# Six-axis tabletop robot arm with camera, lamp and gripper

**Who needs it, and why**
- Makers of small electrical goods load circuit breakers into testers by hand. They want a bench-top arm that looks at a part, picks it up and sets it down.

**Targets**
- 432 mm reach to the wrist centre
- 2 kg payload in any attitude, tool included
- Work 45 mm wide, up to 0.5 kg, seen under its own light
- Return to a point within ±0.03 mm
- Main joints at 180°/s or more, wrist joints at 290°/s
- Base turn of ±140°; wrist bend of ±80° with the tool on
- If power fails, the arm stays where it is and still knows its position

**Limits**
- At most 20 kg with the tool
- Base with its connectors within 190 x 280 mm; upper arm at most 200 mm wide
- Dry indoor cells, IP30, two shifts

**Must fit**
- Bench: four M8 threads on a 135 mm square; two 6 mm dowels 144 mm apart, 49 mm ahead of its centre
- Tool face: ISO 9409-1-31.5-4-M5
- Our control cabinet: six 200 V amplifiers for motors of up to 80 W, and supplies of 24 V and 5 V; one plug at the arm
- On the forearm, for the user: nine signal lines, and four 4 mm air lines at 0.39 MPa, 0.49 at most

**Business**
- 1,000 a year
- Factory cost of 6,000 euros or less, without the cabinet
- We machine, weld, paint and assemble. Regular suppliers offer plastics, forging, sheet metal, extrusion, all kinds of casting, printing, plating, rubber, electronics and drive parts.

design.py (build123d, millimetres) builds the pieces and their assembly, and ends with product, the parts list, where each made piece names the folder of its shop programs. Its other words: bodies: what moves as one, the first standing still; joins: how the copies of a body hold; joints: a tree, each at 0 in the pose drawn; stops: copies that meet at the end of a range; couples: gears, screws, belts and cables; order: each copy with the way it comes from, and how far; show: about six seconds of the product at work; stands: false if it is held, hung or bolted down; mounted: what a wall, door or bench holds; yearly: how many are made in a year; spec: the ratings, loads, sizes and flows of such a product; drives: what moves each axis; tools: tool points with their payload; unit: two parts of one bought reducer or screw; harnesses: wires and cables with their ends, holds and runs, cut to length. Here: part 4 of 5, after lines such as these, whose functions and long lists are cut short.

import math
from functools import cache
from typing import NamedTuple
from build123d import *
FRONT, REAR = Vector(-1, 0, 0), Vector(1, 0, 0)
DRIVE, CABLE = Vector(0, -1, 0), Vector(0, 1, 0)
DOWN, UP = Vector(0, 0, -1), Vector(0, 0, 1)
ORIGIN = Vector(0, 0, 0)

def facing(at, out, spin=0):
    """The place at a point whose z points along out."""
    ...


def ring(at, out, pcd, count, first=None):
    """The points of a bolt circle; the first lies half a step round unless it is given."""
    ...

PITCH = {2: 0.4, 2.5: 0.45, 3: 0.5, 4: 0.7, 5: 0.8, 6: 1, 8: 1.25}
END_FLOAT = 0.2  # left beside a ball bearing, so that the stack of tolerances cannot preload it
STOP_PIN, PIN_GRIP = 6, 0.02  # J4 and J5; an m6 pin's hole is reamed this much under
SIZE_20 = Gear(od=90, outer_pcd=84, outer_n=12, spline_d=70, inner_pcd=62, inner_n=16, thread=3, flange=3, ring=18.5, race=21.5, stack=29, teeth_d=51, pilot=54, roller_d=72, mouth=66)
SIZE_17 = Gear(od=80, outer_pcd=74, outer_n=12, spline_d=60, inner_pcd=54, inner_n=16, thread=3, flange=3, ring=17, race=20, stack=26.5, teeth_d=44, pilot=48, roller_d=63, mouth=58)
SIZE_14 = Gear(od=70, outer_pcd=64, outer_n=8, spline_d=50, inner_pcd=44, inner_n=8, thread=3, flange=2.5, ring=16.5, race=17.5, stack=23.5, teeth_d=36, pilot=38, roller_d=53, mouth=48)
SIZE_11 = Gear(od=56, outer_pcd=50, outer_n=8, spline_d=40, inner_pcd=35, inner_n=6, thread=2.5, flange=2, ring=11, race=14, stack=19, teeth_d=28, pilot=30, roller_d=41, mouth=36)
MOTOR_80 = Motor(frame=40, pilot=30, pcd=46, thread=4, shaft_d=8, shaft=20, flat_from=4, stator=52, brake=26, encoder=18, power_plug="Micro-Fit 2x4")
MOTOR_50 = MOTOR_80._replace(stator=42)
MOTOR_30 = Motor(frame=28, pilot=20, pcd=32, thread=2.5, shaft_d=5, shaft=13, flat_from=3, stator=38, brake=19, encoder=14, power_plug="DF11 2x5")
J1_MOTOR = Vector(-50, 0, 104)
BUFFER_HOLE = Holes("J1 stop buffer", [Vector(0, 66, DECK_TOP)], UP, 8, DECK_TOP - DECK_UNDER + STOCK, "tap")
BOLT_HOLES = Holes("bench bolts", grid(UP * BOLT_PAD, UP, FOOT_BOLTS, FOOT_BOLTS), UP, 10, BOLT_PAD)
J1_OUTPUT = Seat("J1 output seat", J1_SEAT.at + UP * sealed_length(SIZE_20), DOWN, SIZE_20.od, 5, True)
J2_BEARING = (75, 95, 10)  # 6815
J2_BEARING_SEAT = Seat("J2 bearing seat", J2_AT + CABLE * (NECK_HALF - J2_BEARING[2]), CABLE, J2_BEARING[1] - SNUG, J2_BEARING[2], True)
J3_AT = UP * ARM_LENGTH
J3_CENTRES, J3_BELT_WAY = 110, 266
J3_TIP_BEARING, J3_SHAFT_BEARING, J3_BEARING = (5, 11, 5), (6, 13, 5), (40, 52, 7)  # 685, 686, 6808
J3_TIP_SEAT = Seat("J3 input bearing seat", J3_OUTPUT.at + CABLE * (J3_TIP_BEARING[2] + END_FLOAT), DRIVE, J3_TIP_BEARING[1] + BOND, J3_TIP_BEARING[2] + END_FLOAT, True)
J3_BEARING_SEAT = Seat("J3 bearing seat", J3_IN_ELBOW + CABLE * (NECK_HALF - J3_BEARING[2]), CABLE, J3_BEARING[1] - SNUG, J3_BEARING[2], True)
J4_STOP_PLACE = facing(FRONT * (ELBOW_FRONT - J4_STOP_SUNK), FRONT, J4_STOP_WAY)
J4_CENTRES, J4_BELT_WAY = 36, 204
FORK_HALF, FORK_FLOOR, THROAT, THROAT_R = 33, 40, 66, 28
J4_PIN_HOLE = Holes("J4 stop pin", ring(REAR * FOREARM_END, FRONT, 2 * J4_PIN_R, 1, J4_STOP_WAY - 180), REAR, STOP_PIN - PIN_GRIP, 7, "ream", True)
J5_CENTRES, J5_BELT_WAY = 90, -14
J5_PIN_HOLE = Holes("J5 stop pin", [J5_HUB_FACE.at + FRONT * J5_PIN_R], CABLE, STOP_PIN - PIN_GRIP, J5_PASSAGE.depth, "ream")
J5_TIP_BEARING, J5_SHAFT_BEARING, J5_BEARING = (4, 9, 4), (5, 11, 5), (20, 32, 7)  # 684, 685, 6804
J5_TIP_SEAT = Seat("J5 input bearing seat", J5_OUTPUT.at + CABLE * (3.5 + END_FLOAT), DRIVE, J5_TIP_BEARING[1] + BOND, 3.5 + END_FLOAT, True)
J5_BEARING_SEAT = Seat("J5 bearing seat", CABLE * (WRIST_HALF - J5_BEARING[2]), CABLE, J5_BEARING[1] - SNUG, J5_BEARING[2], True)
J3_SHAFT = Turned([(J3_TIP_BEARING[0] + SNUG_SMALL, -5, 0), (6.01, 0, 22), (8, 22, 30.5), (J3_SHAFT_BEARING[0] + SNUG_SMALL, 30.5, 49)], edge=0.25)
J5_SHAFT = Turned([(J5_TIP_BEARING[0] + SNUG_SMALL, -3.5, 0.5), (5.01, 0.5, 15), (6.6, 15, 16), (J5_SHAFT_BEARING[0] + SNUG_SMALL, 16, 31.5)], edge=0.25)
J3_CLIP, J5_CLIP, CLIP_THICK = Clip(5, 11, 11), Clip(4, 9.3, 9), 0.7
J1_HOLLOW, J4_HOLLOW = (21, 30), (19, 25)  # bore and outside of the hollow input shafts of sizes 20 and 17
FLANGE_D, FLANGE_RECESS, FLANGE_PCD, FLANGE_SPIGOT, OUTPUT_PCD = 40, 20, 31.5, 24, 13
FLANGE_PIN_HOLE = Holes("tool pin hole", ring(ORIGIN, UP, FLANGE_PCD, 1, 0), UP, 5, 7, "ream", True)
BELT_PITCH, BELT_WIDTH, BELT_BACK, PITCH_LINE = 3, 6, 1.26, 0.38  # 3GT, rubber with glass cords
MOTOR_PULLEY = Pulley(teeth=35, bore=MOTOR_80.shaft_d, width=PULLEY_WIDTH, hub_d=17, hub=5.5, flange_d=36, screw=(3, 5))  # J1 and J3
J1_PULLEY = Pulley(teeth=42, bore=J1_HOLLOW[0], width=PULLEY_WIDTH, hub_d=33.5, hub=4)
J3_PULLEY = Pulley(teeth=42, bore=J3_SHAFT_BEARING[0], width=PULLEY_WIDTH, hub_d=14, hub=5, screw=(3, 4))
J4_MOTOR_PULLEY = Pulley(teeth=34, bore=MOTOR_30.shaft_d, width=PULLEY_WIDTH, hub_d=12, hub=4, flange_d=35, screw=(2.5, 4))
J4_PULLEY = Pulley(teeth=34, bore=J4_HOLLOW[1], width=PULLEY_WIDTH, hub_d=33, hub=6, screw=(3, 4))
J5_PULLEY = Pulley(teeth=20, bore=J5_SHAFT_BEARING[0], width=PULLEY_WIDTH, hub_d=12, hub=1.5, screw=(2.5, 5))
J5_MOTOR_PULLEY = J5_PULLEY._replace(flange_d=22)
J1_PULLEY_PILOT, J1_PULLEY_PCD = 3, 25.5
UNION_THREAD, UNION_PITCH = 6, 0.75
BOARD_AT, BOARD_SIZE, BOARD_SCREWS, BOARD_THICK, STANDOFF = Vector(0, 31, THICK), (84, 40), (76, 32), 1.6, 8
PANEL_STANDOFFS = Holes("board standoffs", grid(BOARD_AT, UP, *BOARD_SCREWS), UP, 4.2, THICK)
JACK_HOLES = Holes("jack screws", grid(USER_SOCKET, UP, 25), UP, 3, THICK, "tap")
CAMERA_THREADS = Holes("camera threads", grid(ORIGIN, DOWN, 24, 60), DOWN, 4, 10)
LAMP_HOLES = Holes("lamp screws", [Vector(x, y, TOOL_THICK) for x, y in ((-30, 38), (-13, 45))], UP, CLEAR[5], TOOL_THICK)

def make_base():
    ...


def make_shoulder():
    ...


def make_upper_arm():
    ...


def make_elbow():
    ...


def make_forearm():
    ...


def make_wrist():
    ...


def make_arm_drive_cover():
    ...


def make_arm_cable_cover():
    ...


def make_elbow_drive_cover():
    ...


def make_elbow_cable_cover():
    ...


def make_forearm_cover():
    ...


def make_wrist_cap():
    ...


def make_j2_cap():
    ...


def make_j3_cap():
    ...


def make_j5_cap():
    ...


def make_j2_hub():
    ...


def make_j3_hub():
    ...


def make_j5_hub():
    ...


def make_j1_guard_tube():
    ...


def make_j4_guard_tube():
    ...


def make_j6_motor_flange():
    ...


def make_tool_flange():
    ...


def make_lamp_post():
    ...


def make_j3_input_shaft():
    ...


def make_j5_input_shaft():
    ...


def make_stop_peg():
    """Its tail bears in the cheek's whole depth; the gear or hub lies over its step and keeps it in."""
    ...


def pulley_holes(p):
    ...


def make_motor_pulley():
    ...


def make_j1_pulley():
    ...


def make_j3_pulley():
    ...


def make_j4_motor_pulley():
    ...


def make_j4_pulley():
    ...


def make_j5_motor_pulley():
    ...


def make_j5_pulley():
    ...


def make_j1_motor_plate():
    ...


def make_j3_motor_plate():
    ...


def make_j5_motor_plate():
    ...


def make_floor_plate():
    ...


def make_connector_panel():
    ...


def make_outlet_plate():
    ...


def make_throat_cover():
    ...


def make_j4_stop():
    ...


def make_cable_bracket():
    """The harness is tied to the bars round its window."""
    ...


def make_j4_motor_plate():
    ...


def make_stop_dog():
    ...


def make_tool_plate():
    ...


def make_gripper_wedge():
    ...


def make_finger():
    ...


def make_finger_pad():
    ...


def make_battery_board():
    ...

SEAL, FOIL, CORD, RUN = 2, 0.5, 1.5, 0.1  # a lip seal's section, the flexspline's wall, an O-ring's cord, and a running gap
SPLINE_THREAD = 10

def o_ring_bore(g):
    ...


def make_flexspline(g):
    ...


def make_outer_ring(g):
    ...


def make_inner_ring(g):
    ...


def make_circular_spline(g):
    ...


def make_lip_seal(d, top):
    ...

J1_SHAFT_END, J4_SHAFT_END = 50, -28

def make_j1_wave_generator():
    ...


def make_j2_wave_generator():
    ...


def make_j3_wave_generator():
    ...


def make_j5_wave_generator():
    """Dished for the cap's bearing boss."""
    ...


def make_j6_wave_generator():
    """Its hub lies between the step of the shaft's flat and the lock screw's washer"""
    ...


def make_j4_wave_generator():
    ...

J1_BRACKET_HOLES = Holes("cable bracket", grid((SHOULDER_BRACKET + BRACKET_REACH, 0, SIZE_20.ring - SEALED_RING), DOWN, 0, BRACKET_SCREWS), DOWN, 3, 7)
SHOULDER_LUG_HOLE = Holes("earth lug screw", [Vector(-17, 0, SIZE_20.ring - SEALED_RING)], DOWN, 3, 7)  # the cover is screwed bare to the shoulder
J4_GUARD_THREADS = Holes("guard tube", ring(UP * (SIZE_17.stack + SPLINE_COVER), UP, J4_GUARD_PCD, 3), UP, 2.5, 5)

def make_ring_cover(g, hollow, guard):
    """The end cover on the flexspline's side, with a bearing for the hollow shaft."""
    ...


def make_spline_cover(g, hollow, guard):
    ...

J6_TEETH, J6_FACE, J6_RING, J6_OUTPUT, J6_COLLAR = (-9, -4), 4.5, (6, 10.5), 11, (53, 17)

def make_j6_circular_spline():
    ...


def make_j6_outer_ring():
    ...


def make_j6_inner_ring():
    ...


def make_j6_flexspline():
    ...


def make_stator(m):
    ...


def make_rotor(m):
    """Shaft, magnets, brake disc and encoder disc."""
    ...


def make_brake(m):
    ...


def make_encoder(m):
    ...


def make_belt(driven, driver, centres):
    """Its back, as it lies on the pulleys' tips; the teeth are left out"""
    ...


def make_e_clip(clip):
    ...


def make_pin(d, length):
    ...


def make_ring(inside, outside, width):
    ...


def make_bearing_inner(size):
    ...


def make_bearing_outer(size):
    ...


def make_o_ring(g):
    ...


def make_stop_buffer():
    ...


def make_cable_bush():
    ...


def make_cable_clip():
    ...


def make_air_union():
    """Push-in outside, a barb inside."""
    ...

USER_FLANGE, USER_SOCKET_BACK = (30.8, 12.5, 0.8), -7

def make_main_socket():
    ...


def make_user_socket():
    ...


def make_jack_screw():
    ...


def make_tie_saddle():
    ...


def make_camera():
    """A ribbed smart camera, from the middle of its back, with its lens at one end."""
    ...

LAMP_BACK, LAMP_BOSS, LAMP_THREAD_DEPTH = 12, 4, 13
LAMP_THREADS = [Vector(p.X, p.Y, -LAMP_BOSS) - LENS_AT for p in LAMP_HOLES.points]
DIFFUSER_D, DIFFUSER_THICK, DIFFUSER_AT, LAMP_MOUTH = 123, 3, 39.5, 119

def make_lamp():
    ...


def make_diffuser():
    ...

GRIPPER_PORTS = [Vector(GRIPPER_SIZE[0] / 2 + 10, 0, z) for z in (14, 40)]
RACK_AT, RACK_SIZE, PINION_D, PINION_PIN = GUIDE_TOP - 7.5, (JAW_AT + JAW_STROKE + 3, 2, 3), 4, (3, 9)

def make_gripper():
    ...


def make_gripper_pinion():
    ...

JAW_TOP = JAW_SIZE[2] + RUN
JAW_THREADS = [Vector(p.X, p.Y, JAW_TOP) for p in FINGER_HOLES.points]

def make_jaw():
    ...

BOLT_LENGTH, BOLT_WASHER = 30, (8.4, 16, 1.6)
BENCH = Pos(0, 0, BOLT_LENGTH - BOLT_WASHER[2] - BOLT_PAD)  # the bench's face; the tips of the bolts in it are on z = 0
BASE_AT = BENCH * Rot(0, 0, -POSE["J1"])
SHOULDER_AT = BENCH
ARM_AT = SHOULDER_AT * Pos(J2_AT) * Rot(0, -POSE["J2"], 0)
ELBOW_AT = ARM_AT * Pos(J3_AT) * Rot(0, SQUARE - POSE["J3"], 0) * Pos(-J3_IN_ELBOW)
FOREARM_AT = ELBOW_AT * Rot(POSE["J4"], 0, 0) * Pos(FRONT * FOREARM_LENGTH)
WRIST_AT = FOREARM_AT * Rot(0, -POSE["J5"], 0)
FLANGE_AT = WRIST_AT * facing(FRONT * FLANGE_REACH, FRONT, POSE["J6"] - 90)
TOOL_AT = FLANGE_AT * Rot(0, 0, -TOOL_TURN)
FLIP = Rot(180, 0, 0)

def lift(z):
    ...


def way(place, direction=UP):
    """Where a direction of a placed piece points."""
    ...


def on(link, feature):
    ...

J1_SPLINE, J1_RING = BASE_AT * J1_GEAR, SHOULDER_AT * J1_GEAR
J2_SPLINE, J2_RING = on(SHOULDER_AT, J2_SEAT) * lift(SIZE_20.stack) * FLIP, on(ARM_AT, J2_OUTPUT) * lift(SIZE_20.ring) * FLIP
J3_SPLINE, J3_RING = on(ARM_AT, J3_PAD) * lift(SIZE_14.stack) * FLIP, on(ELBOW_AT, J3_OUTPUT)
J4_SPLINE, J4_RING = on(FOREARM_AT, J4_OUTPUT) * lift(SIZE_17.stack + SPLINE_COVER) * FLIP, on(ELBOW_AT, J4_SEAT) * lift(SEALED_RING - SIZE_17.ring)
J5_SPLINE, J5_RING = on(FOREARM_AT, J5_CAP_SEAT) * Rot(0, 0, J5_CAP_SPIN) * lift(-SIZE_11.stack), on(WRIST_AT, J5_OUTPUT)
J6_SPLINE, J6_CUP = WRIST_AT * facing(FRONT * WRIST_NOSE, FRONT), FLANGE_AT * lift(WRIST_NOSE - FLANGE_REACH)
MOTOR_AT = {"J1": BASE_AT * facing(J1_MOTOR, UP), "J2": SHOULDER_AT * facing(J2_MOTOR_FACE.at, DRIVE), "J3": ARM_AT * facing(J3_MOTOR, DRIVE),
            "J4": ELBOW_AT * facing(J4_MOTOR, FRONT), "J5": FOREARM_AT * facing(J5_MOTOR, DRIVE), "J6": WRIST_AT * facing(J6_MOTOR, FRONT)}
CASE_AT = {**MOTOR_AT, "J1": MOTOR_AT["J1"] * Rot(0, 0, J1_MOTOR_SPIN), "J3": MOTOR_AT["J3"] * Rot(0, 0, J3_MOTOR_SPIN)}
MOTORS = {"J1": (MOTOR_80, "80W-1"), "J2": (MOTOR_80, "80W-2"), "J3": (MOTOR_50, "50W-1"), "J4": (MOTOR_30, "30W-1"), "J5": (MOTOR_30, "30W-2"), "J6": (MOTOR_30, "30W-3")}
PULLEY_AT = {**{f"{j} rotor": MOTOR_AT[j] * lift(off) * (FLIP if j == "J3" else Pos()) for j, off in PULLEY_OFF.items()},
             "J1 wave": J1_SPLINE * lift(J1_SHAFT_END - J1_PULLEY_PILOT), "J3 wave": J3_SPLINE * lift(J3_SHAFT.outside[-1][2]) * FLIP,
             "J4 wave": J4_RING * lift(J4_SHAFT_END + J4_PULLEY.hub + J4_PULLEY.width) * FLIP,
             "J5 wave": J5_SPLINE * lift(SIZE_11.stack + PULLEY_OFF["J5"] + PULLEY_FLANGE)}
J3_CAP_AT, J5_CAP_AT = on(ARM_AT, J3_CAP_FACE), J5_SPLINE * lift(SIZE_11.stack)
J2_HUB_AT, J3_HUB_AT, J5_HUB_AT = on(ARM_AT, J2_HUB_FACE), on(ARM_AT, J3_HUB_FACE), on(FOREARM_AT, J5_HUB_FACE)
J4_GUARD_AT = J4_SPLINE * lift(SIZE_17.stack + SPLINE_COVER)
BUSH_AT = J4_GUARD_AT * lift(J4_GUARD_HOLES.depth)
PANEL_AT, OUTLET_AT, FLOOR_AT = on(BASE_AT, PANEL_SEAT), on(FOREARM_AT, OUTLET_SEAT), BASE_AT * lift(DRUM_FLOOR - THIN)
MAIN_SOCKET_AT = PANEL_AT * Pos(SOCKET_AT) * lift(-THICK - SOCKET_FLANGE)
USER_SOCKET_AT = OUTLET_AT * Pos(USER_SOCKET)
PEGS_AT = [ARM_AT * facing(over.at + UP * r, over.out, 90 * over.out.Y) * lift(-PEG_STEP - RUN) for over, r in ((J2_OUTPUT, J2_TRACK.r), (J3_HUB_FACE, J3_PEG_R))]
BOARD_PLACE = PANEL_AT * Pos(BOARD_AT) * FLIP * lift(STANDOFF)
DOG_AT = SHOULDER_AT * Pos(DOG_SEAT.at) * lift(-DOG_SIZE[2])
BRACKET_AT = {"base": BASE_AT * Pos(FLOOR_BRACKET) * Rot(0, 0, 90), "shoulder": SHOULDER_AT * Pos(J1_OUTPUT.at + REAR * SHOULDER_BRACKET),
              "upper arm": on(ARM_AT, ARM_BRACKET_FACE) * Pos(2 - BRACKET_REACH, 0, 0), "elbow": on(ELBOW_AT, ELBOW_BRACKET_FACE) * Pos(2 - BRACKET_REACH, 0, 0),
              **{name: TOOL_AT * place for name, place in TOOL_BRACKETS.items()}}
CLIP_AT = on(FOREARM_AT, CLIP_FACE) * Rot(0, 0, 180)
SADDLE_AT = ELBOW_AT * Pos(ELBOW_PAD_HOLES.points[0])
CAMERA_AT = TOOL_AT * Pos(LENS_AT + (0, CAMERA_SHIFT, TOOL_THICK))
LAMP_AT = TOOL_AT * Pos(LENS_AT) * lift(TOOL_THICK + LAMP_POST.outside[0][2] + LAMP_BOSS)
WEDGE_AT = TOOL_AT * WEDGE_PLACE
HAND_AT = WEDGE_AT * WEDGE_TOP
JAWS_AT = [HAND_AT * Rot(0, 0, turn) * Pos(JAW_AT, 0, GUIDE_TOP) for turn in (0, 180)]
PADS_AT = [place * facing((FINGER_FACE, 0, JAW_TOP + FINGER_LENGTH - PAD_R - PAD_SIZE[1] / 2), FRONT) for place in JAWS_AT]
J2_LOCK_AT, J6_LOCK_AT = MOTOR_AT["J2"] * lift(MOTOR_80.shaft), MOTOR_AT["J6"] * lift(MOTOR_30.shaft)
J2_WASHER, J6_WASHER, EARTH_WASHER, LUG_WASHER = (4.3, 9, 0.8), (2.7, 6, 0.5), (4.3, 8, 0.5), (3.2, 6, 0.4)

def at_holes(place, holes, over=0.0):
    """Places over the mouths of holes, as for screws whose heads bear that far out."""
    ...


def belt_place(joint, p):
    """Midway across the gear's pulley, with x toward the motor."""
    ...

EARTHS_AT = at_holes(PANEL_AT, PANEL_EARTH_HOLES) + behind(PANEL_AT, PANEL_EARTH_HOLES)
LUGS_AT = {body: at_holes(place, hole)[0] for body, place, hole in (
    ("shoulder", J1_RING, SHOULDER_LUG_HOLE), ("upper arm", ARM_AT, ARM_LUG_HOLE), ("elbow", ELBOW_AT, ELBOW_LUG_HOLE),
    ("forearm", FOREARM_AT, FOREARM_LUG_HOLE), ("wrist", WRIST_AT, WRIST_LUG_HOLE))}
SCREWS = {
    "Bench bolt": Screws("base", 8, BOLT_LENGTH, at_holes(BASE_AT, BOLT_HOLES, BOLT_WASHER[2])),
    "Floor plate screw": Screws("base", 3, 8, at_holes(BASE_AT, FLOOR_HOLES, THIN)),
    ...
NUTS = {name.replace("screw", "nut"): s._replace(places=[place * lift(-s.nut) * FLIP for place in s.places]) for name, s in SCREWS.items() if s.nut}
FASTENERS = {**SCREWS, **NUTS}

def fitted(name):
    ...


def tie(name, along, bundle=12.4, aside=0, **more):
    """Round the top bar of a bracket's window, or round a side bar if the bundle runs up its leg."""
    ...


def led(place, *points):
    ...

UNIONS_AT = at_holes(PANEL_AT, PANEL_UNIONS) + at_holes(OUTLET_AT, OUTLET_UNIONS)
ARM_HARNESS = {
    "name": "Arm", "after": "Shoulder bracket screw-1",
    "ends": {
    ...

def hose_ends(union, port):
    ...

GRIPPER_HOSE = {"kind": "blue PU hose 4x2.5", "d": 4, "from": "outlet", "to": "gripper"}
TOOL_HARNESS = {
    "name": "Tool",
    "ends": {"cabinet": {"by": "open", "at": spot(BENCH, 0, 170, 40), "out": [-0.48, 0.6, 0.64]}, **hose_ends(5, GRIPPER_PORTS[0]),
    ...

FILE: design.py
OPENING_HOSE = {
    "name": "Opening hose",
    "ends": hose_ends(6, GRIPPER_PORTS[1]),
    "holds": {"plate": tie("tool hose", UP, 4.4, 7)},
    "runs": [["outlet", 570, *led(BENCH, (-240, -88, 436), (-301, -70, 452), (-350, 30, 405), (-390, 85, 340), (-380, 30, 325)), "plate"],
             ["plate", 190, *led(TOOL_AT, (0, -66, 52), (66, -48, 56), (92, -8, 58)), "gripper"]],
    "cables": [GRIPPER_HOSE],
}
HARNESSES = [ARM_HARNESS, TOOL_HARNESS, OPENING_HOSE]


if __name__ == "__main__":
    motor_pulley, stop_peg, jack_screw, finger_pad = make_motor_pulley(), make_stop_peg(), make_jack_screw(), make_finger_pad()
    forearm_cover, cable_bracket, air_union, finger, jaw, lamp_post = make_forearm_cover(), make_cable_bracket(), make_air_union(), make_finger(), make_jaw(), make_lamp_post()
    assembly = Compound(children=[
        BASE_AT * make_base(),  # Base-1
        SHOULDER_AT * make_shoulder(),  # Shoulder-1
        ARM_AT * make_upper_arm(),  # Upper arm-1
        ELBOW_AT * make_elbow(),  # Elbow-1
        FOREARM_AT * make_forearm(),  # Forearm-1
        WRIST_AT * make_wrist(),  # Wrist-1
        FLANGE_AT * make_tool_flange(),  # Tool flange-1
        ARM_AT * make_arm_drive_cover(),  # Arm drive cover-1

        ARM_AT * make_arm_cable_cover(),  # Arm cable cover-1
        ELBOW_AT * make_elbow_drive_cover(),  # Elbow drive cover-1
        ELBOW_AT * make_elbow_cable_cover(),  # Elbow cable cover-1
        FOREARM_AT * FLIP * forearm_cover,  # Forearm cover-1
        FOREARM_AT * forearm_cover,  # Forearm cover-2
        WRIST_AT * make_wrist_cap(),  # Wrist cap-1
        FOREARM_AT * facing(REAR * THROAT, FRONT) * make_throat_cover(),  # Throat cover-1
        FLOOR_AT * make_floor_plate(),  # Floor plate-1
        PANEL_AT * make_connector_panel(),  # Connector panel-1
        MAIN_SOCKET_AT * make_main_socket(),  # Main socket-1
        BOARD_PLACE * make_battery_board(),  # Battery board-1
        *[place * FLIP * make_ring(3, PANEL_STANDOFFS.d, STANDOFF) for place in at_holes(PANEL_AT, PANEL_STANDOFFS)],  # Standoff
        OUTLET_AT * make_outlet_plate(),  # Outlet plate-1
        USER_SOCKET_AT * make_user_socket(),  # User socket-1
        *[place * jack_screw for place in at_holes(OUTLET_AT, JACK_HOLES, USER_FLANGE[2])],  # Jack screw
        *[place * air_union for place in UNIONS_AT],  # Air union
        *[place * cable_bracket for place in BRACKET_AT.values()],  # Cable bracket
        BUSH_AT * make_cable_bush(),  # Cable bush-1
        CLIP_AT * make_cable_clip(),  # Cable clip-1
        SADDLE_AT * make_tie_saddle(),  # Tie saddle-1
        *[place * make_ring(*BOLT_WASHER) for place in at_holes(BASE_AT, BOLT_HOLES)],  # Bench washer
        *[place * make_ring(*EARTH_WASHER) for place in EARTHS_AT],  # Earth lock washer
        *[place * make_ring(*LUG_WASHER) for place in LUGS_AT.values()],  # Lug lock washer
        BASE_AT * Pos(BUFFER_HOLE.points[0]) * make_stop_buffer(),  # Stop buffer-1
        DOG_AT * make_stop_dog(),  # Stop dog-1
        *[place * stop_peg for place in PEGS_AT],  # Stop peg
        ELBOW_AT * J4_STOP_PLACE * make_j4_stop(),  # J4 stop-1
        at_holes(FOREARM_AT, J4_PIN_HOLE, -J4_PIN_HOLE.depth)[0] * make_pin(STOP_PIN, 16),  # J4 stop pin-1
        at_holes(FOREARM_AT, J5_PIN_HOLE)[0] * FLIP * make_pin(STOP_PIN, 12),  # Stop pin-1
        *[CASE_AT[j] * make_stator(MOTOR_80) for j in ("J1", "J2")],  # Stator 80W
        *[MOTOR_AT[j] * make_rotor(MOTOR_80) for j in ("J1", "J2")],  # Rotor 80W
        *[CASE_AT[j] * make_brake(MOTOR_80) for j in ("J1", "J2")],  # Brake 80W
        *[CASE_AT[j] * make_encoder(MOTOR_80) for j in ("J1", "J2")],  # Encoder 80W
        CASE_AT["J3"] * make_stator(MOTOR_50),  # Stator 50W-1
        MOTOR_AT["J3"] * make_rotor(MOTOR_50),  # Rotor 50W-1
        CASE_AT["J3"] * make_brake(MOTOR_50),  # Brake 50W-1
        CASE_AT["J3"] * make_encoder(MOTOR_50),  # Encoder 50W-1
        *[CASE_AT[j] * make_stator(MOTOR_30) for j in ("J4", "J5", "J6")],  # Stator 30W
        *[MOTOR_AT[j] * make_rotor(MOTOR_30) for j in ("J4", "J5", "J6")],  # Rotor 30W
        *[CASE_AT[j] * make_brake(MOTOR_30) for j in ("J4", "J5", "J6")],  # Brake 30W
        *[CASE_AT[j] * make_encoder(MOTOR_30) for j in ("J4", "J5", "J6")],  # Encoder 30W
        J1_RING * make_flexspline(SIZE_20),  # J1 flexspline-1
        J1_RING * make_outer_ring(SIZE_20),  # J1 outer ring-1
        J1_RING * make_lip_seal(SIZE_20.roller_d, SIZE_20.ring),  # J1 lip seal-1
        J1_RING * make_ring_cover(SIZE_20, J1_HOLLOW, True),  # J1 ring cover-1
        J1_SPLINE * make_inner_ring(SIZE_20),  # J1 inner ring-1
        J1_SPLINE * make_circular_spline(SIZE_20),  # J1 circular spline-1
        J1_SPLINE * make_spline_cover(SIZE_20, J1_HOLLOW, False),  # J1 spline cover-1
        J1_SPLINE * make_j1_wave_generator(),  # J1 wave generator-1
        SHOULDER_AT * Pos(J1_OUTPUT.at) * make_j1_guard_tube(),  # J1 guard tube-1
        MOTOR_AT["J1"] * make_j1_motor_plate(),  # J1 motor plate-1
        PULLEY_AT["J1 wave"] * make_j1_pulley(),  # J1 pulley-1
        PULLEY_AT["J1 rotor"] * motor_pulley,  # Motor pulley-1
        belt_place("J1", J1_PULLEY) * make_belt(J1_PULLEY, MOTOR_PULLEY, -J1_MOTOR.X),  # J1 belt-1
        J2_RING * make_flexspline(SIZE_20),  # J2 flexspline-1
        J2_RING * make_outer_ring(SIZE_20),  # J2 outer ring-1
        J2_RING * make_lip_seal(SIZE_20.roller_d, SIZE_20.ring),  # J2 lip seal-1
        J2_SPLINE * make_inner_ring(SIZE_20),  # J2 inner ring-1
        J2_SPLINE * make_circular_spline(SIZE_20),  # J2 circular spline-1
        J2_SPLINE * make_j2_wave_generator(),  # J2 wave generator-1
        J2_RING * lift(0.4 * CORD) * make_o_ring(SIZE_20),  # J2 O-ring-1
        J2_RING * FLIP * make_j2_cap(),  # J2 cap-1
        J2_LOCK_AT * make_ring(*J2_WASHER),  # J2 washer-1
        J2_HUB_AT * make_j2_hub(),  # J2 hub-1
        on(SHOULDER_AT, J2_BEARING_SEAT) * make_bearing_outer(J2_BEARING),  # J2 bearing outer-1
        on(SHOULDER_AT, J2_BEARING_SEAT) * make_bearing_inner(J2_BEARING),  # J2 bearing inner-1
        J3_RING * make_flexspline(SIZE_14),  # J3 flexspline-1
        J3_RING * make_outer_ring(SIZE_14),  # J3 outer ring-1
        J3_RING * make_lip_seal(SIZE_14.roller_d, SIZE_14.ring),  # J3 lip seal-1
        J3_SPLINE * make_inner_ring(SIZE_14),  # J3 inner ring-1
        J3_SPLINE * make_circular_spline(SIZE_14),  # J3 circular spline-1
        J3_SPLINE * make_j3_wave_generator(),  # J3 wave generator-1
        J3_RING * lift(0.4 * CORD) * make_o_ring(SIZE_14),  # J3 O-ring-1
        J3_SPLINE * make_j3_input_shaft(),  # J3 input shaft-1
        J3_SPLINE * lift(J3_CLIP.at - CLIP_THICK) * make_e_clip(J3_CLIP),  # J3 E-clip-1
        J3_CAP_AT * make_j3_cap(),  # J3 cap-1
        J3_HUB_AT * make_j3_hub(),  # J3 hub-1
        on(ELBOW_AT, J3_BEARING_SEAT) * make_bearing_outer(J3_BEARING),  # J3 bearing outer-1
        on(ELBOW_AT, J3_BEARING_SEAT) * make_bearing_inner(J3_BEARING),  # J3 bearing inner-1
        on(ELBOW_AT, J3_TIP_SEAT) * lift(END_FLOAT) * make_bearing_outer(J3_TIP_BEARING),  # J3 tip bearing outer-1
        on(ELBOW_AT, J3_TIP_SEAT) * lift(END_FLOAT) * make_bearing_inner(J3_TIP_BEARING),  # J3 tip bearing inner-1
        J3_SPLINE * lift(J3_SHAFT.outside[-1][1]) * make_bearing_outer(J3_SHAFT_BEARING),  # J3 shaft bearing outer-1
        J3_SPLINE * lift(J3_SHAFT.outside[-1][1]) * make_bearing_inner(J3_SHAFT_BEARING),  # J3 shaft bearing inner-1
        MOTOR_AT["J3"] * make_j3_motor_plate(),  # J3 motor plate-1
        PULLEY_AT["J3 wave"] * make_j3_pulley(),  # J3 pulley-1
        PULLEY_AT["J3 rotor"] * motor_pulley,  # Motor pulley-2
        belt_place("J3", J3_PULLEY) * make_belt(J3_PULLEY, MOTOR_PULLEY, J3_CENTRES),  # J3 belt-1
        J4_RING * make_flexspline(SIZE_17),  # J4 flexspline-1
        J4_RING * make_outer_ring(SIZE_17),  # J4 outer ring-1
        J4_RING * make_lip_seal(SIZE_17.roller_d, SIZE_17.ring),  # J4 lip seal-1
        J4_RING * make_ring_cover(SIZE_17, J4_HOLLOW, False),  # J4 ring cover-1
        J4_SPLINE * make_inner_ring(SIZE_17),  # J4 inner ring-1
        J4_SPLINE * make_circular_spline(SIZE_17),  # J4 circular spline-1
        J4_SPLINE * make_spline_cover(SIZE_17, J4_HOLLOW, True),  # J4 spline cover-1
        J4_RING * make_j4_wave_generator(),  # J4 wave generator-1
        J4_GUARD_AT * make_j4_guard_tube(),  # J4 guard tube-1
        MOTOR_AT["J4"] * make_j4_motor_plate(),  # J4 motor plate-1
        PULLEY_AT["J4 wave"] * make_j4_pulley(),  # J4 pulley-1
        PULLEY_AT["J4 rotor"] * make_j4_motor_pulley(),  # J4 motor pulley-1
        belt_place("J4", J4_PULLEY) * make_belt(J4_PULLEY, J4_MOTOR_PULLEY, J4_CENTRES),  # J4 belt-1
        J5_RING * make_flexspline(SIZE_11),  # J5 flexspline-1
        J5_RING * make_outer_ring(SIZE_11),  # J5 outer ring-1
        J5_RING * make_lip_seal(SIZE_11.roller_d, SIZE_11.ring),  # J5 lip seal-1
        J5_SPLINE * make_inner_ring(SIZE_11),  # J5 inner ring-1
        J5_SPLINE * make_circular_spline(SIZE_11),  # J5 circular spline-1
        J5_SPLINE * make_j5_wave_generator(),  # J5 wave generator-1
        J5_RING * lift(0.4 * CORD) * make_o_ring(SIZE_11),  # J5 O-ring-1
        J5_SPLINE * make_j5_input_shaft(),  # J5 input shaft-1
        J5_SPLINE * lift(J5_CLIP.at - CLIP_THICK) * make_e_clip(J5_CLIP),  # J5 E-clip-1
        J5_CAP_AT * make_j5_cap(),  # J5 cap-1
        J5_HUB_AT * make_j5_hub(),  # J5 hub-1
        on(WRIST_AT, J5_BEARING_SEAT) * make_bearing_outer(J5_BEARING),  # J5 bearing outer-1
        on(WRIST_AT, J5_BEARING_SEAT) * make_bearing_inner(J5_BEARING),  # J5 bearing inner-1
        on(WRIST_AT, J5_TIP_SEAT) * lift(END_FLOAT) * make_bearing_outer(J5_TIP_BEARING),  # J5 tip bearing outer-1
        on(WRIST_AT, J5_TIP_SEAT) * lift(END_FLOAT) * make_bearing_inner(J5_TIP_BEARING),  # J5 tip bearing inner-1
        J5_SPLINE * lift(J5_SHAFT.outside[-1][1]) * make_bearing_outer(J5_SHAFT_BEARING),  # J5 shaft bearing outer-1
        J5_SPLINE * lift(J5_SHAFT.outside[-1][1]) * make_bearing_inner(J5_SHAFT_BEARING),  # J5 shaft bearing inner-1
        MOTOR_AT["J5"] * make_j5_motor_plate(),  # J5 motor plate-1
        PULLEY_AT["J5 wave"] * make_j5_pulley(),  # J5 pulley-1
        PULLEY_AT["J5 rotor"] * make_j5_motor_pulley(),  # J5 motor pulley-1
        belt_place("J5", J5_PULLEY) * make_belt(J5_PULLEY, J5_MOTOR_PULLEY, J5_CENTRES),  # J5 belt-1
        J6_SPLINE * make_j6_motor_flange(),  # J6 motor flange-1
        J6_SPLINE * make_j6_circular_spline(),  # J6 circular spline-1
        J6_SPLINE * make_j6_outer_ring(),  # J6 outer ring-1
        J6_SPLINE * make_lip_seal(FLANGE_D, J6_COLLAR[1]),  # J6 lip seal-1
        J6_CUP * make_j6_inner_ring(),  # J6 inner ring-1
        J6_CUP * make_j6_flexspline(),  # J6 flexspline-1
        J6_SPLINE * make_j6_wave_generator(),  # J6 wave generator-1
        J6_LOCK_AT * make_ring(*J6_WASHER),  # J6 washer-1
        TOOL_AT * make_tool_plate(),  # Tool plate-1
        FLANGE_AT * Pos(FLANGE_PIN_HOLE.points[0]) * lift(-6) * make_pin(FLANGE_PIN_HOLE.d, 12),  # Tool pin-1
        CAMERA_AT * make_camera(),  # Camera-1
        *[place * lamp_post for place in at_holes(TOOL_AT, LAMP_HOLES)],  # Lamp post
        LAMP_AT * make_lamp(),  # Lamp-1
        LAMP_AT * lift(DIFFUSER_AT) * make_diffuser(),  # Lamp diffuser-1
        WEDGE_AT * make_gripper_wedge(),  # Gripper wedge-1
        HAND_AT * make_gripper(),  # Gripper-1
        HAND_AT * lift(RACK_AT) * make_gripper_pinion(),  # Gripper pinion-1
        JAWS_AT[0] * jaw,  # Right jaw-1
        JAWS_AT[1] * jaw,  # Left jaw-1
        *[place * lift(JAW_TOP) * finger for place in JAWS_AT],  # Finger
        *[place * finger_pad for place in PADS_AT],  # Finger pad
        *fitted("Bench bolt"),  # Bench bolt
        *fitted("Floor plate screw"),  # Floor plate screw
        *fitted("Base bracket screw"),  # Base bracket screw
        *fitted("Panel screw"),  # Panel screw
        *fitted("Socket screw"),  # Socket screw
        *fitted("Earth screw"),  # Earth screw
        *fitted("Board screw"),  # Board screw
        *fitted("J1 spline screw"),  # J1 spline screw
        *fitted("J1 motor screw"),  # J1 motor screw
        *fitted("J1 plate screw"),  # J1 plate screw
        *fitted("J1 pulley screw"),  # J1 pulley screw
        *fitted("J1 ring screw"),  # J1 ring screw
        *fitted("Stop dog screw"),  # Stop dog screw
        *fitted("Shoulder bracket screw"),  # Shoulder bracket screw
        *fitted("J2 spline screw"),  # J2 spline screw
        *fitted("J2 motor screw"),  # J2 motor screw
        *fitted("J2 lock screw"),  # J2 lock screw
        *fitted("J2 ring screw"),  # J2 ring screw
        *fitted("J2 hub screw"),  # J2 hub screw
        *fitted("J3 spline screw"),  # J3 spline screw
        *fitted("J3 hub screw"),  # J3 hub screw
        *fitted("J3 motor screw"),  # J3 motor screw
        *fitted("J3 plate screw"),  # J3 plate screw
        *fitted("Arm bracket screw"),  # Arm bracket screw
        *fitted("Arm cover screw"),  # Arm cover screw
        *fitted("Arm cover top screw"),  # Arm cover top screw
        *fitted("J3 ring screw"),  # J3 ring screw
        *fitted("J4 ring screw"),  # J4 ring screw
        *fitted("J4 motor screw"),  # J4 motor screw
        *fitted("J4 stop screw"),  # J4 stop screw
        *fitted("J4 plate screw"),  # J4 plate screw
        *fitted("Elbow bracket screw"),  # Elbow bracket screw
        *fitted("Elbow cover screw"),  # Elbow cover screw
        *fitted("Elbow cover tail screw"),  # Elbow cover tail screw
        *fitted("Saddle screw"),  # Saddle screw
        *fitted("J4 spline screw"),  # J4 spline screw
        *fitted("J4 guard screw"),  # J4 guard screw
        *fitted("Throat cover screw"),  # Throat cover screw
        *fitted("J5 spline screw"),  # J5 spline screw
        *fitted("J5 cap screw"),  # J5 cap screw
        *fitted("J5 hub screw"),  # J5 hub screw
        *fitted("J5 motor screw"),  # J5 motor screw
        *fitted("J5 plate screw"),  # J5 plate screw
        *fitted("Outlet screw"),  # Outlet screw
        *fitted("Clip screw"),  # Clip screw
        *fitted("Forearm cover screw"),  # Forearm cover screw
        *fitted("J5 ring screw"),  # J5 ring screw
        *fitted("J6 motor screw"),  # J6 motor screw
        *fitted("J6 ring screw"),  # J6 ring screw
        *fitted("Wrist cap screw"),  # Wrist cap screw
        *fitted("J6 lock screw"),  # J6 lock screw
        *fitted("Flange screw"),  # Flange screw
        *fitted("Tool screw"),  # Tool screw
        *fitted("Tool bracket screw"),  # Tool bracket screw
        *fitted("Camera screw"),  # Camera screw
        *fitted("Lamp screw"),  # Lamp screw
        *fitted("Wedge screw"),  # Wedge screw
        *fitted("Gripper screw"),  # Gripper screw
        *fitted("Right finger screw"),  # Right finger screw
        *fitted("Left finger screw"),  # Left finger screw
        *fitted("J1 motor set screw"),  # J1 motor set screw
        *fitted("J3 motor set screw"),  # J3 motor set screw
        *fitted("J4 motor set screw"),  # J4 motor set screw
        *fitted("J5 motor set screw"),  # J5 motor set screw
        *fitted("J3 gear set screw"),  # J3 gear set screw
        *fitted("J4 gear set screw"),  # J4 gear set screw
        *fitted("J5 gear set screw"),  # J5 gear set screw
        *fitted("Shoulder earth screw"),  # Shoulder earth screw
        *fitted("Upper arm earth screw"),  # Upper arm earth screw
        *fitted("Elbow earth screw"),  # Elbow earth screw
        *fitted("Forearm earth screw"),  # Forearm earth screw
        *fitted("Wrist earth screw"),  # Wrist earth screw
        *fitted("Base bracket nut"),  # Base bracket nut
        *fitted("Earth nut"),  # Earth nut
        *fitted("J1 motor nut"),  # J1 motor nut
        *fitted("J3 motor nut"),  # J3 motor nut
        *fitted("J4 motor nut"),  # J4 motor nut
    ])


# ================================================================ The product
WHITE_PAINT, WHITE_PLASTIC = "#f1f0ea paint", "#f1f0ea plastic"
MACHINED = "aluminium 6061-T6"


def made(material, finish, *names):
    return {name: {"folder": name.lower().replace(" ", "_"), "material": material, "finish": finish} for name in names}


def threads(points, out, d, depth, male=False, pitch=None):
    return [{"male": male, "d": d, "pitch": pitch or PITCH[d], "from": p, "to": p - out * depth} for p in points]


def motor_unit(size, m, rating, grams):
    name = f"AC servomotor 200 V {size[:-1]} W, {rating}, 6000 rpm, with 24 V spring brake and 17-bit absolute encoder"
    parts = {"Stator": {"finish": "black paint", "material": "steel"}, "Brake": {"finish": "dark grey paint", "material": "steel"}, "Encoder": {"finish": "white plastic"},
             "Rotor": {"finish": "steel", "material": "steel", "threads": threads([UP * m.shaft], UP, m.thread, 9)}}
    return {f"{part} {size}": {"bought": name, "grams": g, **more} for (part, more), g in zip(parts.items(), grams)}


GEAR_PARTS = ("flexspline", "outer ring", "lip seal", "inner ring", "circular spline", "wave generator", "ring cover", "spline cover")
HOLLOW_TYPE = "light type, hollow shaft without lip seals, in bearings with low-friction seals"  # lip seals on the fast shaft would stall these small motors


def gear_unit(joint, kind, grams, tapped):
    looks = {"lip seal": ("rubber NBR", "black rubber"), "outer ring": ("bearing steel 100Cr6", "blackened steel"), "ring cover": ("aluminium", "aluminium"), "spline cover": ("aluminium", "aluminium")}
    pieces = {}
    for part, g in zip(GEAR_PARTS, grams):
        material, finish = looks.get(part, ("steel", "steel"))
        pieces[f"{joint} {part}"] = {"bought": f"strain wave reducer with crossed roller bearing, {kind}", "grams": g, "material": material, "finish": finish, "threads": tapped.get(part, [])}
    return pieces


def spline_threads(g):
    return {"inner ring": threads(ring(UP * g.race, UP, g.inner_pcd, g.inner_n), UP, g.thread, SPLINE_THREAD)}


def stock_pulley(p):
    hole = pulley_holes(p)
    return {"bought": f"timing pulley 3GT, {p.teeth} teeth, {'flanged' if p.flange_d else 'plain'}, with hub, bored {p.bore}", "material": "aluminium", "finish": "aluminium",
            "threads": threads(hole.points, hole.out, hole.d, hole.depth) if p.screw else []}


# The miniature bearings close the grease chambers and are of the sealed kind (2RS), which their stock names leave out
BEARINGS = {"J2 bearing": "ball bearing 6815 2Z, 75 x 95 x 10", "J3 bearing": "ball bearing 6808 2Z, 40 x 52 x 7", "J5 bearing": "BEARING 6804",
            "J3 tip bearing": "BEARING 685", "J3 shaft bearing": "BEARING 686", "J5 tip bearing": "BEARING 684", "J5 shaft bearing": "BEARING 685"}
BEARING_GRAMS = {"J2 bearing outer": 95, "J2 bearing inner": 50, "J3 bearing outer": 21, "J3 bearing inner": 12}

PIECES = {
    **made("aluminium A356", "#3f6cae paint", "Base"),
    **made("aluminium A356", WHITE_PAINT, "Shoulder", "Upper arm", "Elbow", "Forearm", "Wrist"),
    **made("ABS", WHITE_PLASTIC, "Arm drive cover", "Arm cable cover", "Elbow drive cover", "Elbow cable cover", "Forearm cover", "Wrist cap"),
    **made("steel DC01", "zinc steel", "Floor plate", "Connector panel", "Outlet plate", "Cable bracket", "J1 motor plate", "J3 motor plate", "J4 motor plate", "J5 motor plate", "J4 stop"),
    **made("steel DC01", WHITE_PAINT, "Throat cover"),
    **made(MACHINED, "aluminium", "J2 cap", "J3 cap", "J5 cap", "J2 hub", "J3 hub", "J5 hub", "J1 guard tube", "J4 guard tube", "J6 motor flange",
           "Tool plate", "Lamp post", "Gripper wedge", "Finger"),
    **made("alloy steel 42CrMo4", "blackened steel", "Tool flange", "J3 input shaft", "J5 input shaft", "Stop peg"),
    **made("steel C45", "blackened steel", "Stop dog"),
    **made("rubber NBR", "black rubber", "Finger pad"),
    **made("FR4", "green plastic", "Battery board"),
    **motor_unit("80W", MOTOR_80, "0.25 N m, 0.9 A", (310, 170, 40, 80)),
    **motor_unit("50W", MOTOR_50, "0.16 N m, 0.6 A", (220, 170, 40, 70)),
    **motor_unit("30W", MOTOR_30, "0.095 N m, 0.4 A", (130, 65, 15, 30)),
    **gear_unit("J1", f"size 20, 100:1, {HOLLOW_TYPE}", (80, 240, 3, 210, 85, 195, 100, 65), {
        **spline_threads(SIZE_20), "wave generator": threads(ring(UP * J1_SHAFT_END, UP, J1_PULLEY_PCD, 4), UP, 2.5, 6),
        "ring cover": threads(J1_BRACKET_HOLES.points + SHOULDER_LUG_HOLE.points, DOWN, 3, J1_BRACKET_HOLES.depth)}),
    **gear_unit("J2", "size 20, 160:1, hat type", (80, 240, 3, 210, 85, 95), spline_threads(SIZE_20)),
    **gear_unit("J3", "size 14, 100:1, hat type, high torque", (45, 150, 2, 115, 37, 35), spline_threads(SIZE_14)),
    **gear_unit("J4", f"size 17, 100:1, {HOLLOW_TYPE}", (62, 205, 3, 170, 58, 150, 85, 52), {
        **spline_threads(SIZE_17), "spline cover": threads(J4_GUARD_THREADS.points, UP, J4_GUARD_THREADS.d, J4_GUARD_THREADS.depth)}),
    **gear_unit("J5", "size 11, 100:1, hat type", (25, 65, 1, 58, 22, 22), spline_threads(SIZE_11)),
    **gear_unit("J6", "size 11, 100:1, cup type", (6, 105, 1, 50, 82, 20), {"inner ring": threads(ring(UP * (J6_OUTPUT - 1.5), UP, OUTPUT_PCD, 6), UP, 3, 7.5)}),
    **{f"{name} {race}": {"bought": kind, "finish": "steel", **({"grams": BEARING_GRAMS[f"{name} {race}"]} if f"{name} {race}" in BEARING_GRAMS else {})}
       for name, kind in BEARINGS.items() for race in ("outer", "inner")},
    **{name: stock_pulley(p) for name, p in (("Motor pulley", MOTOR_PULLEY), ("J1 pulley", J1_PULLEY), ("J3 pulley", J3_PULLEY), ("J4 motor pulley", J4_MOTOR_PULLEY),
                                             ("J4 pulley", J4_PULLEY), ("J5 motor pulley", J5_MOTOR_PULLEY), ("J5 pulley", J5_PULLEY))},
    **{f"{joint} belt": {"bought": f"timing belt {length}-3GT-{BELT_WIDTH}, {BELT_PITCH} mm pitch, {BELT_WIDTH} mm wide", "material": "rubber", "finish": "black rubber", "grams": grams}
       for joint, length, grams in (("J1", 216, 3), ("J3", 336, 5), ("J4", 174, 3), ("J5", 240, 4))},
    # Each O-ring is squeezed 20%; the face under the circular spline is closed with flange sealant.
    **{f"{joint} O-ring": {"bought": f"ORING {o_ring_bore(g)}x{CORD}"} for joint, g in (("J2", SIZE_20), ("J3", SIZE_14), ("J5", SIZE_11))},
    **{name: {"bought": f"{s.standard} M{s.d}x{s.length}", "finish": "zinc steel" if "cover" in name or "cap" in name else "blackened steel"} for name, s in SCREWS.items()},
    **{name: {"bought": f"ISO4032 M{s.d}", "finish": "zinc steel"} for name, s in NUTS.items()},
    **{f"{joint} E-clip": {"bought": f"DIN6799 {clip.d}"} for joint, clip in (("J3", J3_CLIP), ("J5", J5_CLIP))},
    "J2 washer": {"bought": "ISO7089 M4"},
    "J6 washer": {"bought": "ISO7089 M2.5"},
    "Earth lock washer": {"bought": "serrated lock washer DIN 6798 A 4.3", "finish": "steel"},
    "Lug lock washer": {"bought": "serrated lock washer DIN 6798 A 3.2", "finish": "steel"},
    "Bench washer": {"bought": "ISO7089 M8", "finish": "blackened steel"},
    "Stop pin": {"bought": "ISO2338 6x12"},
    "J4 stop pin": {"bought": "ISO2338 6x16"},
    "Tool pin": {"bought": "ISO2338 5x12"},
    "Standoff": {"bought": "STANDOFF M3x8"},
    "Stop buffer": {"bought": "urethane-coated steel stop bolt 18 x 14, M8", "finish": "#c98a2b plastic", "grams": 16, "threads": threads([ORIGIN], UP, BUFFER_HOLE.d, 10, True)},
    "Cable bush": {"bought": "split cable bush 11.5 mm", "material": "rubber NBR", "finish": "black rubber", "grams": 1},
    "Cable clip": {"bought": "cable P-clip 4.8 mm", "material": "PA6", "finish": "white plastic", "grams": 0.3},
    "Tie saddle": {"bought": "screw-on cable tie mount, 4.5 mm hole", "material": "PA6", "finish": "white plastic", "grams": 0.7},
    "Air union": {"bought": "air union M6x0.75, push-in 4 mm to barb", "material": "brass", "finish": "nickel", "grams": 4, "threads": threads([ORIGIN], UP, UNION_THREAD, 4, True, UNION_PITCH)},
    "Main socket": {"bought": "round flanged hybrid socket, 21 power and 21 signal pins, 250 V AC 5 A", "finish": "aluminium", "grams": 70},
    "User socket": {"bought": "D-sub 9 socket for crimp contacts, 30 V 1 A", "finish": "nickel", "grams": 5},
    "Jack screw": {"bought": "D-sub jack post, M3 stud", "material": "brass", "finish": "nickel", "grams": 0.8, "threads": threads([ORIGIN], UP, JACK_HOLES.d, 3.5, True)},

    "Camera": {"bought": "smart camera 24 V 6 W with trigger input, RS-422 port and slim-nosed C-mount lens", "finish": "#8d979c paint", "grams": 290, "threads": threads(CAMERA_THREADS.points, DOWN, 4, CAMERA_THREADS.depth)},
    "Lamp": {"bought": "LED ring lamp 136 mm, 24 V 8 W", "material": "aluminium", "finish": "#3c4650 paint", "grams": 260, "threads": threads(LAMP_THREADS, DOWN, 5, LAMP_THREAD_DEPTH)},
    "Lamp diffuser": {"bought": "LED ring lamp 136 mm, 24 V 8 W", "material": "acrylic", "finish": "white plastic", "grams": 40},
    **{name: {"bought": "rack and pinion parallel gripper with double-acting air cylinder, 20 mm bore, 12 mm stroke", **more} for name, more in (
        ("Gripper", {"finish": "aluminium", "grams": 240}), ("Gripper pinion", {"finish": "steel", "grams": 0.6}),
        *[(f"{side} jaw", {"finish": "steel", "grams": 24, "threads": threads(JAW_THREADS, UP, 3, 5.4)}) for side in ("Right", "Left")])},
}


def copies(*names):
    """All copies of a set of screws or nuts, or the first copy of a piece that is named without a number."""
    found = []
    for name in names:
        if name in FASTENERS:
            found += numbered(name, len(FASTENERS[name].places))
        else:
            found.append(name if name.startswith("@") or name.rpartition("-")[2].isdigit() else name + "-1")
    return found


def numbered(name, last, first=1):
    return [f"{name}-{k}" for k in range(first, last + 1)]


def gear(joint, *parts):
    return [f"{joint} {part}" for part in parts or GEAR_PARTS if f"{joint} {part}" in PIECES]


def ring_half(joint):
    return gear(joint, "flexspline", "outer ring", "lip seal", "ring cover", "O-ring")


def spline_half(joint):
    return gear(joint, "circular spline", "inner ring", "spline cover")


def motor(joint, *parts):
    return [f"{part} {MOTORS[joint][1]}" for part in parts or ("Stator", "Brake", "Encoder")]


def bearing(name):
    return [name + " outer", name + " inner"]


BELTS = {"J1": ("Motor pulley-1", "J1 pulley-1"), "J3": ("Motor pulley-2", "J3 pulley-1"), "J4": ("J4 motor pulley-1", "J4 pulley-1"), "J5": ("J5 motor pulley-1", "J5 pulley-1")}
LINKS = ("base", "shoulder", "upper arm", "elbow", "forearm", "wrist", "flange")
BODIES = {
    "base": ["Base", "Floor plate", "Connector panel", "Main socket", "Battery board", "Stop buffer", "Cable bracket-1", "J1 motor plate", "J1 belt",
             *numbered("Standoff", 4), *numbered("Air union", 4), *numbered("Bench washer", 4), *numbered("Earth lock washer", 2), *spline_half("J1"), *motor("J1")],
    "shoulder": ["Shoulder", "Lug lock washer-1", "Stop dog", "J1 guard tube", "Cable bracket-2", "J2 bearing outer", *ring_half("J1"), *spline_half("J2"), *motor("J2")],
    "upper arm": ["Upper arm", "Lug lock washer-2", "Arm drive cover", "Arm cable cover", "J2 cap", "J2 hub", "J2 bearing inner", "Stop peg-1", "Stop peg-2", "Cable bracket-3", "J3 cap", "J3 hub",
                  "J3 bearing inner", "J3 shaft bearing outer", "J3 motor plate", "J3 belt", *ring_half("J2"), *spline_half("J3"), *motor("J3")],
    "elbow": ["Elbow", "Lug lock washer-3", "J4 stop", "Elbow drive cover", "Elbow cable cover", "J3 bearing outer", "J3 tip bearing outer", "Cable bracket-4", "Tie saddle", "J4 motor plate", "J4 belt",
              *ring_half("J3"), *ring_half("J4"), *motor("J4")],
    "forearm": ["Forearm", "Lug lock washer-4", "Throat cover", "Forearm cover-1", "Forearm cover-2", "J4 guard tube", "Cable bush", "Cable clip", "J4 stop pin", "Stop pin",
                "Outlet plate", "User socket", "Jack screw-1", "Jack screw-2", "J5 cap", "J5 hub",
                "J5 bearing inner", "J5 shaft bearing outer", "J5 motor plate", "J5 belt", *numbered("Air union", 8, 5), *spline_half("J4"), *spline_half("J5"), *motor("J5")],
    "wrist": ["Wrist", "Lug lock washer-5", "Wrist cap", "J5 bearing outer", "J5 tip bearing outer", "J6 motor flange", *gear("J6", "circular spline", "outer ring", "lip seal"), *ring_half("J5"), *motor("J6")],
    "flange": ["Tool flange", "J6 inner ring", "J6 flexspline", "Tool plate", "Tool pin", "Camera", "Lamp", "Lamp diffuser", "Lamp post-1", "Lamp post-2", "Gripper wedge", "Gripper",
               "Cable bracket-5", "Cable bracket-6"],
    "right jaw": ["Right jaw-1", "Finger-1", "Finger pad-1"],
    "left jaw": ["Left jaw-1", "Finger-2", "Finger pad-2"],
    "pinion": ["Gripper pinion"],
    **{f"{j} wave": [wheel, *gear(j, "wave generator", "input shaft", "E-clip", "tip bearing inner", "shaft bearing inner")] for j, (_, wheel) in BELTS.items()},
    **{f"{j} rotor": [*motor(j, "Rotor"), wheel] for j, (wheel, _) in BELTS.items()},
    **{f"{j} rotor": [*motor(j, "Rotor"), *gear(j, "wave generator", "washer")] for j in ("J2", "J6")},
}
AXES = {"J1": (J1_SPLINE, UP), "J2": (ARM_AT, DRIVE), "J3": (ARM_AT * Pos(J3_AT), DRIVE), "J4": (J4_RING, way(ELBOW_AT, REAR)),
        "J5": (FOREARM_AT, way(FOREARM_AT, DRIVE)), "J6": (TOOL_AT, way(TOOL_AT))}
GEAR_RATIOS = {"J1": -100, "J2": -160, "J3": -100, "J4": 101, "J5": -100, "J6": -100}
# Rated and peak N m: motor torque x ratio x efficiency (0.7 to 0.75, hollow units at part load 0.5 to 0.55), at most the gear's permitted mean and peak torque; degrees a second.
# No motor of this arm is over 80 W: stretched level under the full payload, J2 and J3 stand at their rating and accelerate on their peak torque.
RATINGS = {"J1": (16.5, 49, 270), "J2": (30, 90, 202.5), "J3": (13.5, 36, 270), "J4": (4.8, 14, 324), "J5": (5, 11, 324), "J6": (5, 11, 324)}
PRESSED = [("J2 bearing outer", "Shoulder"), ("J3 bearing outer", "Elbow"), ("J5 bearing outer", "Wrist"),
           *[(f"{j} {part}", f"{j} input shaft") for j in ("J3", "J5") for part in ("tip bearing inner", "shaft bearing inner", "wave generator")],
           ("J1 guard tube", "J1 ring cover"), ("Cable bush", "J4 guard tube"), ("Tool pin", "Tool plate"),
           ("Stop peg-1", "Upper arm"), ("Stop peg-2", "Upper arm"), ("J4 stop pin", "Forearm"), ("Stop pin", "Forearm"),
           *[(standoff, "Connector panel") for standoff in numbered("Standoff", 4)]]
BONDED = [("J3 tip bearing outer", "Elbow"), ("J5 tip bearing outer", "Wrist"), ("J3 shaft bearing outer", "J3 cap"), ("J5 shaft bearing outer", "J5 cap"),
          ("Finger pad-1", "Finger-1"), ("Finger pad-2", "Finger-2")]


def first(*names):
    return {"put": copies(*names)}


def put(place, direction, distance, *names):
    return {"put": copies(*names), "from": way(place, direction), "travel": distance}


def screw_in(*names, clear=2):
    """A step for each set of screws or nuts, or one for each side if they come from two."""
    steps = []
    for name in names:
        s = FASTENERS[name]
        for side in (1, -1):
            group = [copy for copy, place in zip(copies(name), s.places) if side * way(place).dot(way(s.places[0])) > 0]
            steps += [put(s.places[0], UP * side, s.length + clear - s.nut * (name in NUTS), *group)] * bool(group)
    return steps


def aside(name, *steps):
    return {"group": name, "steps": list(steps)}


def belt_stage(j, link, direction, distance):
    """The motor gets its plate and pulley on the bench; then it goes in, and the belt goes on."""
    return [aside(f"{j} motor", first(*motor(j), *motor(j, "Rotor")), put(MOTOR_AT[j], UP, 40, f"{j} motor plate"), *screw_in(f"{j} motor screw"),
                  *screw_in(*[name for name in NUTS if name.startswith(j)]), put(MOTOR_AT[j], UP, 40, BELTS[j][0]), *screw_in(f"{j} motor set screw")),
            put(link, direction, distance, f"@{j} motor"),
            {"put": copies(f"{j} belt"), "in_place": "wound"},  # the endless belt is slid over the pulleys while the motor is loose
            *screw_in(f"{j} plate screw")]


def input_stage(j, place, distance):
    """Wave generator and bearings are pressed onto the shaft, the cap slides on, and all of it is turned into the flexspline. The pulley follows the spline screws."""
    return [aside(f"{j} input", first(f"{j} input shaft"), put(place, DOWN, 30, f"{j} wave generator"), put(place, FRONT, 25, f"{j} E-clip"),
                  put(place, DOWN, 10, *bearing(f"{j} tip bearing")), put(place, UP, 25, *bearing(f"{j} shaft bearing")),
                  put(place, UP, 35, f"{j} cap")),
            put(place, UP, distance, f"@{j} input"), *screw_in(f"{j} spline screw"), put(place, UP, 20, f"{j} pulley"),
            {"put": copies(f"{j} gear set screw"), "path": [way(place, REAR) * 10, way(place, UP) * distance]}]


def gear_case(j, place):
    """The O-ring is stuck in the flexspline's groove with grease before the gear goes in."""
    return aside(f"{j} gear", first(*[part for part in gear(j) if part != f"{j} wave generator"]), put(place, DOWN, 10, f"{j} O-ring"))


def earth_lug(body):
    return [put(LUGS_AT[body], UP, 10, f"Lug lock washer-{LINKS.index(body)}"), *screw_in(f"{body.capitalize()} earth screw")]


ORDER = [
    # J1
    aside("J1 gear", first(*gear("J1")), put(SHOULDER_AT, UP, 75, "J1 guard tube"), put(SHOULDER_AT, UP, 20, "Cable bracket-2"), *screw_in("Shoulder bracket screw"),
          *earth_lug("shoulder"),
          put(BASE_AT, DOWN, 30, "J1 pulley"), *screw_in("J1 pulley screw")),
    aside("turntable", first("Shoulder"), put(SHOULDER_AT, CABLE, 20, *bearing("J2 bearing")), put(SHOULDER_AT, DOWN, 35, "Stop dog"), *screw_in("Stop dog screw"),
          put(SHOULDER_AT, DOWN, 60, "@J1 gear"), *screw_in("J1 ring screw")),
    first("Base"), put(BASE_AT, UP, 35, "Stop buffer"), put(BASE_AT, UP, 60, "@turntable"), *screw_in("J1 spline screw"),
    *belt_stage("J1", BASE_AT, DOWN, 130),
    aside("floor", first("Floor plate"), put(BASE_AT, UP, 20, "Cable bracket-1"), *screw_in("Base bracket screw", "Base bracket nut")),
    put(BASE_AT, DOWN, 35, "@floor"), *screw_in("Floor plate screw"),
    put(BASE_AT, UP, 15, *numbered("Bench washer", 4)), *screw_in("Bench bolt"),
    # J2
    put(ARM_AT, UP, 115, "Upper arm"), put(ARM_AT, DRIVE, 25, "Stop peg-1"), put(ARM_AT, DRIVE, 35, *gear("J2")), *screw_in("J2 spline screw"),
    put(ARM_AT, CABLE, 120, *motor("J2"), *motor("J2", "Rotor")), *screw_in("J2 motor screw"),
    put(ARM_AT, DRIVE, 25, "J2 washer"), *screw_in("J2 lock screw"), put(ARM_AT, DRIVE, 10, "J2 O-ring"), put(ARM_AT, DRIVE, 15, "J2 cap"), *screw_in("J2 ring screw"),
    put(ARM_AT, CABLE, 40, "J2 hub"), *screw_in("J2 hub screw"), put(ARM_AT, CABLE, 20, "Cable bracket-3"), *screw_in("Arm bracket screw"),
    # J3
    gear_case("J3", J3_RING),
    aside("elbow", first("Elbow"), put(ELBOW_AT, DRIVE, 35, "@J3 gear"),
          *screw_in("J3 ring screw"), put(ELBOW_AT, CABLE, 15, *bearing("J3 bearing")), put(ELBOW_AT, CABLE, 40, "Cable bracket-4"), *screw_in("Elbow bracket screw")),
    # The elbow goes down the fork with its sealant 1.2 clear of the pad, and is then set over against it.
    {"put": ["@elbow"], "path": [way(ELBOW_AT, CABLE) * 1.2, way(ELBOW_AT, UP) * 95]}, *input_stage("J3", J3_SPLINE, 55),
    put(ARM_AT, CABLE, 25, "Stop peg-2"), put(ARM_AT, CABLE, 30, "J3 hub"), *screw_in("J3 hub screw"),
    *belt_stage("J3", ARM_AT, DRIVE, 105),
    # J4
    aside("J4 gear", first(*gear("J4")), put(ELBOW_AT, FRONT, 75, "J4 guard tube"), *screw_in("J4 guard screw"), put(ELBOW_AT, REAR, 25, "J4 pulley"), *screw_in("J4 gear set screw")),
    put(ELBOW_AT, FRONT, 70, "@J4 gear"), *screw_in("J4 ring screw"), put(ELBOW_AT, FRONT, 15, "J4 stop"), *screw_in("J4 stop screw"),
    aside("forearm", first("Forearm"), put(FOREARM_AT, REAR, 15, "J4 stop pin")),
    put(FOREARM_AT, FRONT, 20, "@forearm"), *screw_in("J4 spline screw"),
    put(FOREARM_AT, FRONT, 20, "Cable bush"), put(FOREARM_AT, FRONT, 115, "Throat cover"), *screw_in("Throat cover screw"),  # the split bush closes round the threaded harness
    *belt_stage("J4", ELBOW_AT, DRIVE, 45),
    # J5
    aside("wrist", first("Wrist"), put(WRIST_AT, CABLE, 15, *bearing("J5 bearing"))),
    put(FOREARM_AT, FRONT, 95, "@wrist"), gear_case("J5", J5_RING), put(FOREARM_AT, DRIVE, 30, "@J5 gear"), *screw_in("J5 ring screw", clear=16),
    *input_stage("J5", J5_SPLINE, 40), *screw_in("J5 cap screw"),
    put(FOREARM_AT, CABLE, 25, "Stop pin"), put(FOREARM_AT, CABLE, 30, "J5 hub"), *screw_in("J5 hub screw"),
    *belt_stage("J5", FOREARM_AT, DRIVE, 90),
    # J6
    aside("J6 drive", first("J6 motor flange"), put(WRIST_AT, REAR, 25, *motor("J6"), *motor("J6", "Rotor")), *screw_in("J6 motor screw"),
          put(WRIST_AT, FRONT, 25, *gear("J6")), put(WRIST_AT, FRONT, 30, "J6 washer"), *screw_in("J6 lock screw")),
    put(WRIST_AT, FRONT, 100, "@J6 drive"), *screw_in("J6 ring screw"), put(TOOL_AT, UP, 15, "Tool flange"), *screw_in("Flange screw"),
    # The harness's last holds, and what closes over it
    *[step for body in ("upper arm", "elbow", "forearm", "wrist") for step in earth_lug(body)],
    put(FOREARM_AT, CABLE, 15, "Cable clip"), *screw_in("Clip screw"),
    aside("outlet", first("Outlet plate"), put(OUTLET_AT, UP, 15, "User socket"), put(OUTLET_AT, UP, 15, *numbered("Jack screw", 2), *numbered("Air union", 8, 5))),
    put(OUTLET_AT, UP, 15, "@outlet"), *screw_in("Outlet screw"),
    aside("panel", first("Connector panel"), put(PANEL_AT, UP, 15, *numbered("Standoff", 4)), put(PANEL_AT, UP, 20, "Earth lock washer-1", *numbered("Air union", 4)),
          put(PANEL_AT, DOWN, 30, "Main socket", "Battery board", "Earth lock washer-2"), *screw_in("Socket screw", "Earth screw", "Earth nut", "Board screw")),
    put(PANEL_AT, UP, 35, "@panel"), *screw_in("Panel screw"),
    {"put": copies("Wrist cap"), "path": [way(WRIST_AT, REAR) * 20, way(FOREARM_AT, DOWN) * 60]}, *screw_in("Wrist cap screw"),
    put(ARM_AT, DRIVE, 30, "Arm drive cover"), put(ARM_AT, CABLE, 30, "Arm cable cover"), *screw_in("Arm cover screw", "Arm cover top screw"),
    put(ELBOW_AT, DRIVE, 20, "Elbow drive cover"), put(ELBOW_AT, CABLE, 20, "Elbow cable cover"), *screw_in("Elbow cover screw", "Elbow cover tail screw"),
    put(FOREARM_AT, DRIVE, 20, "Forearm cover-1"), put(FOREARM_AT, CABLE, 20, "Forearm cover-2"), *screw_in("Forearm cover screw", clear=10),
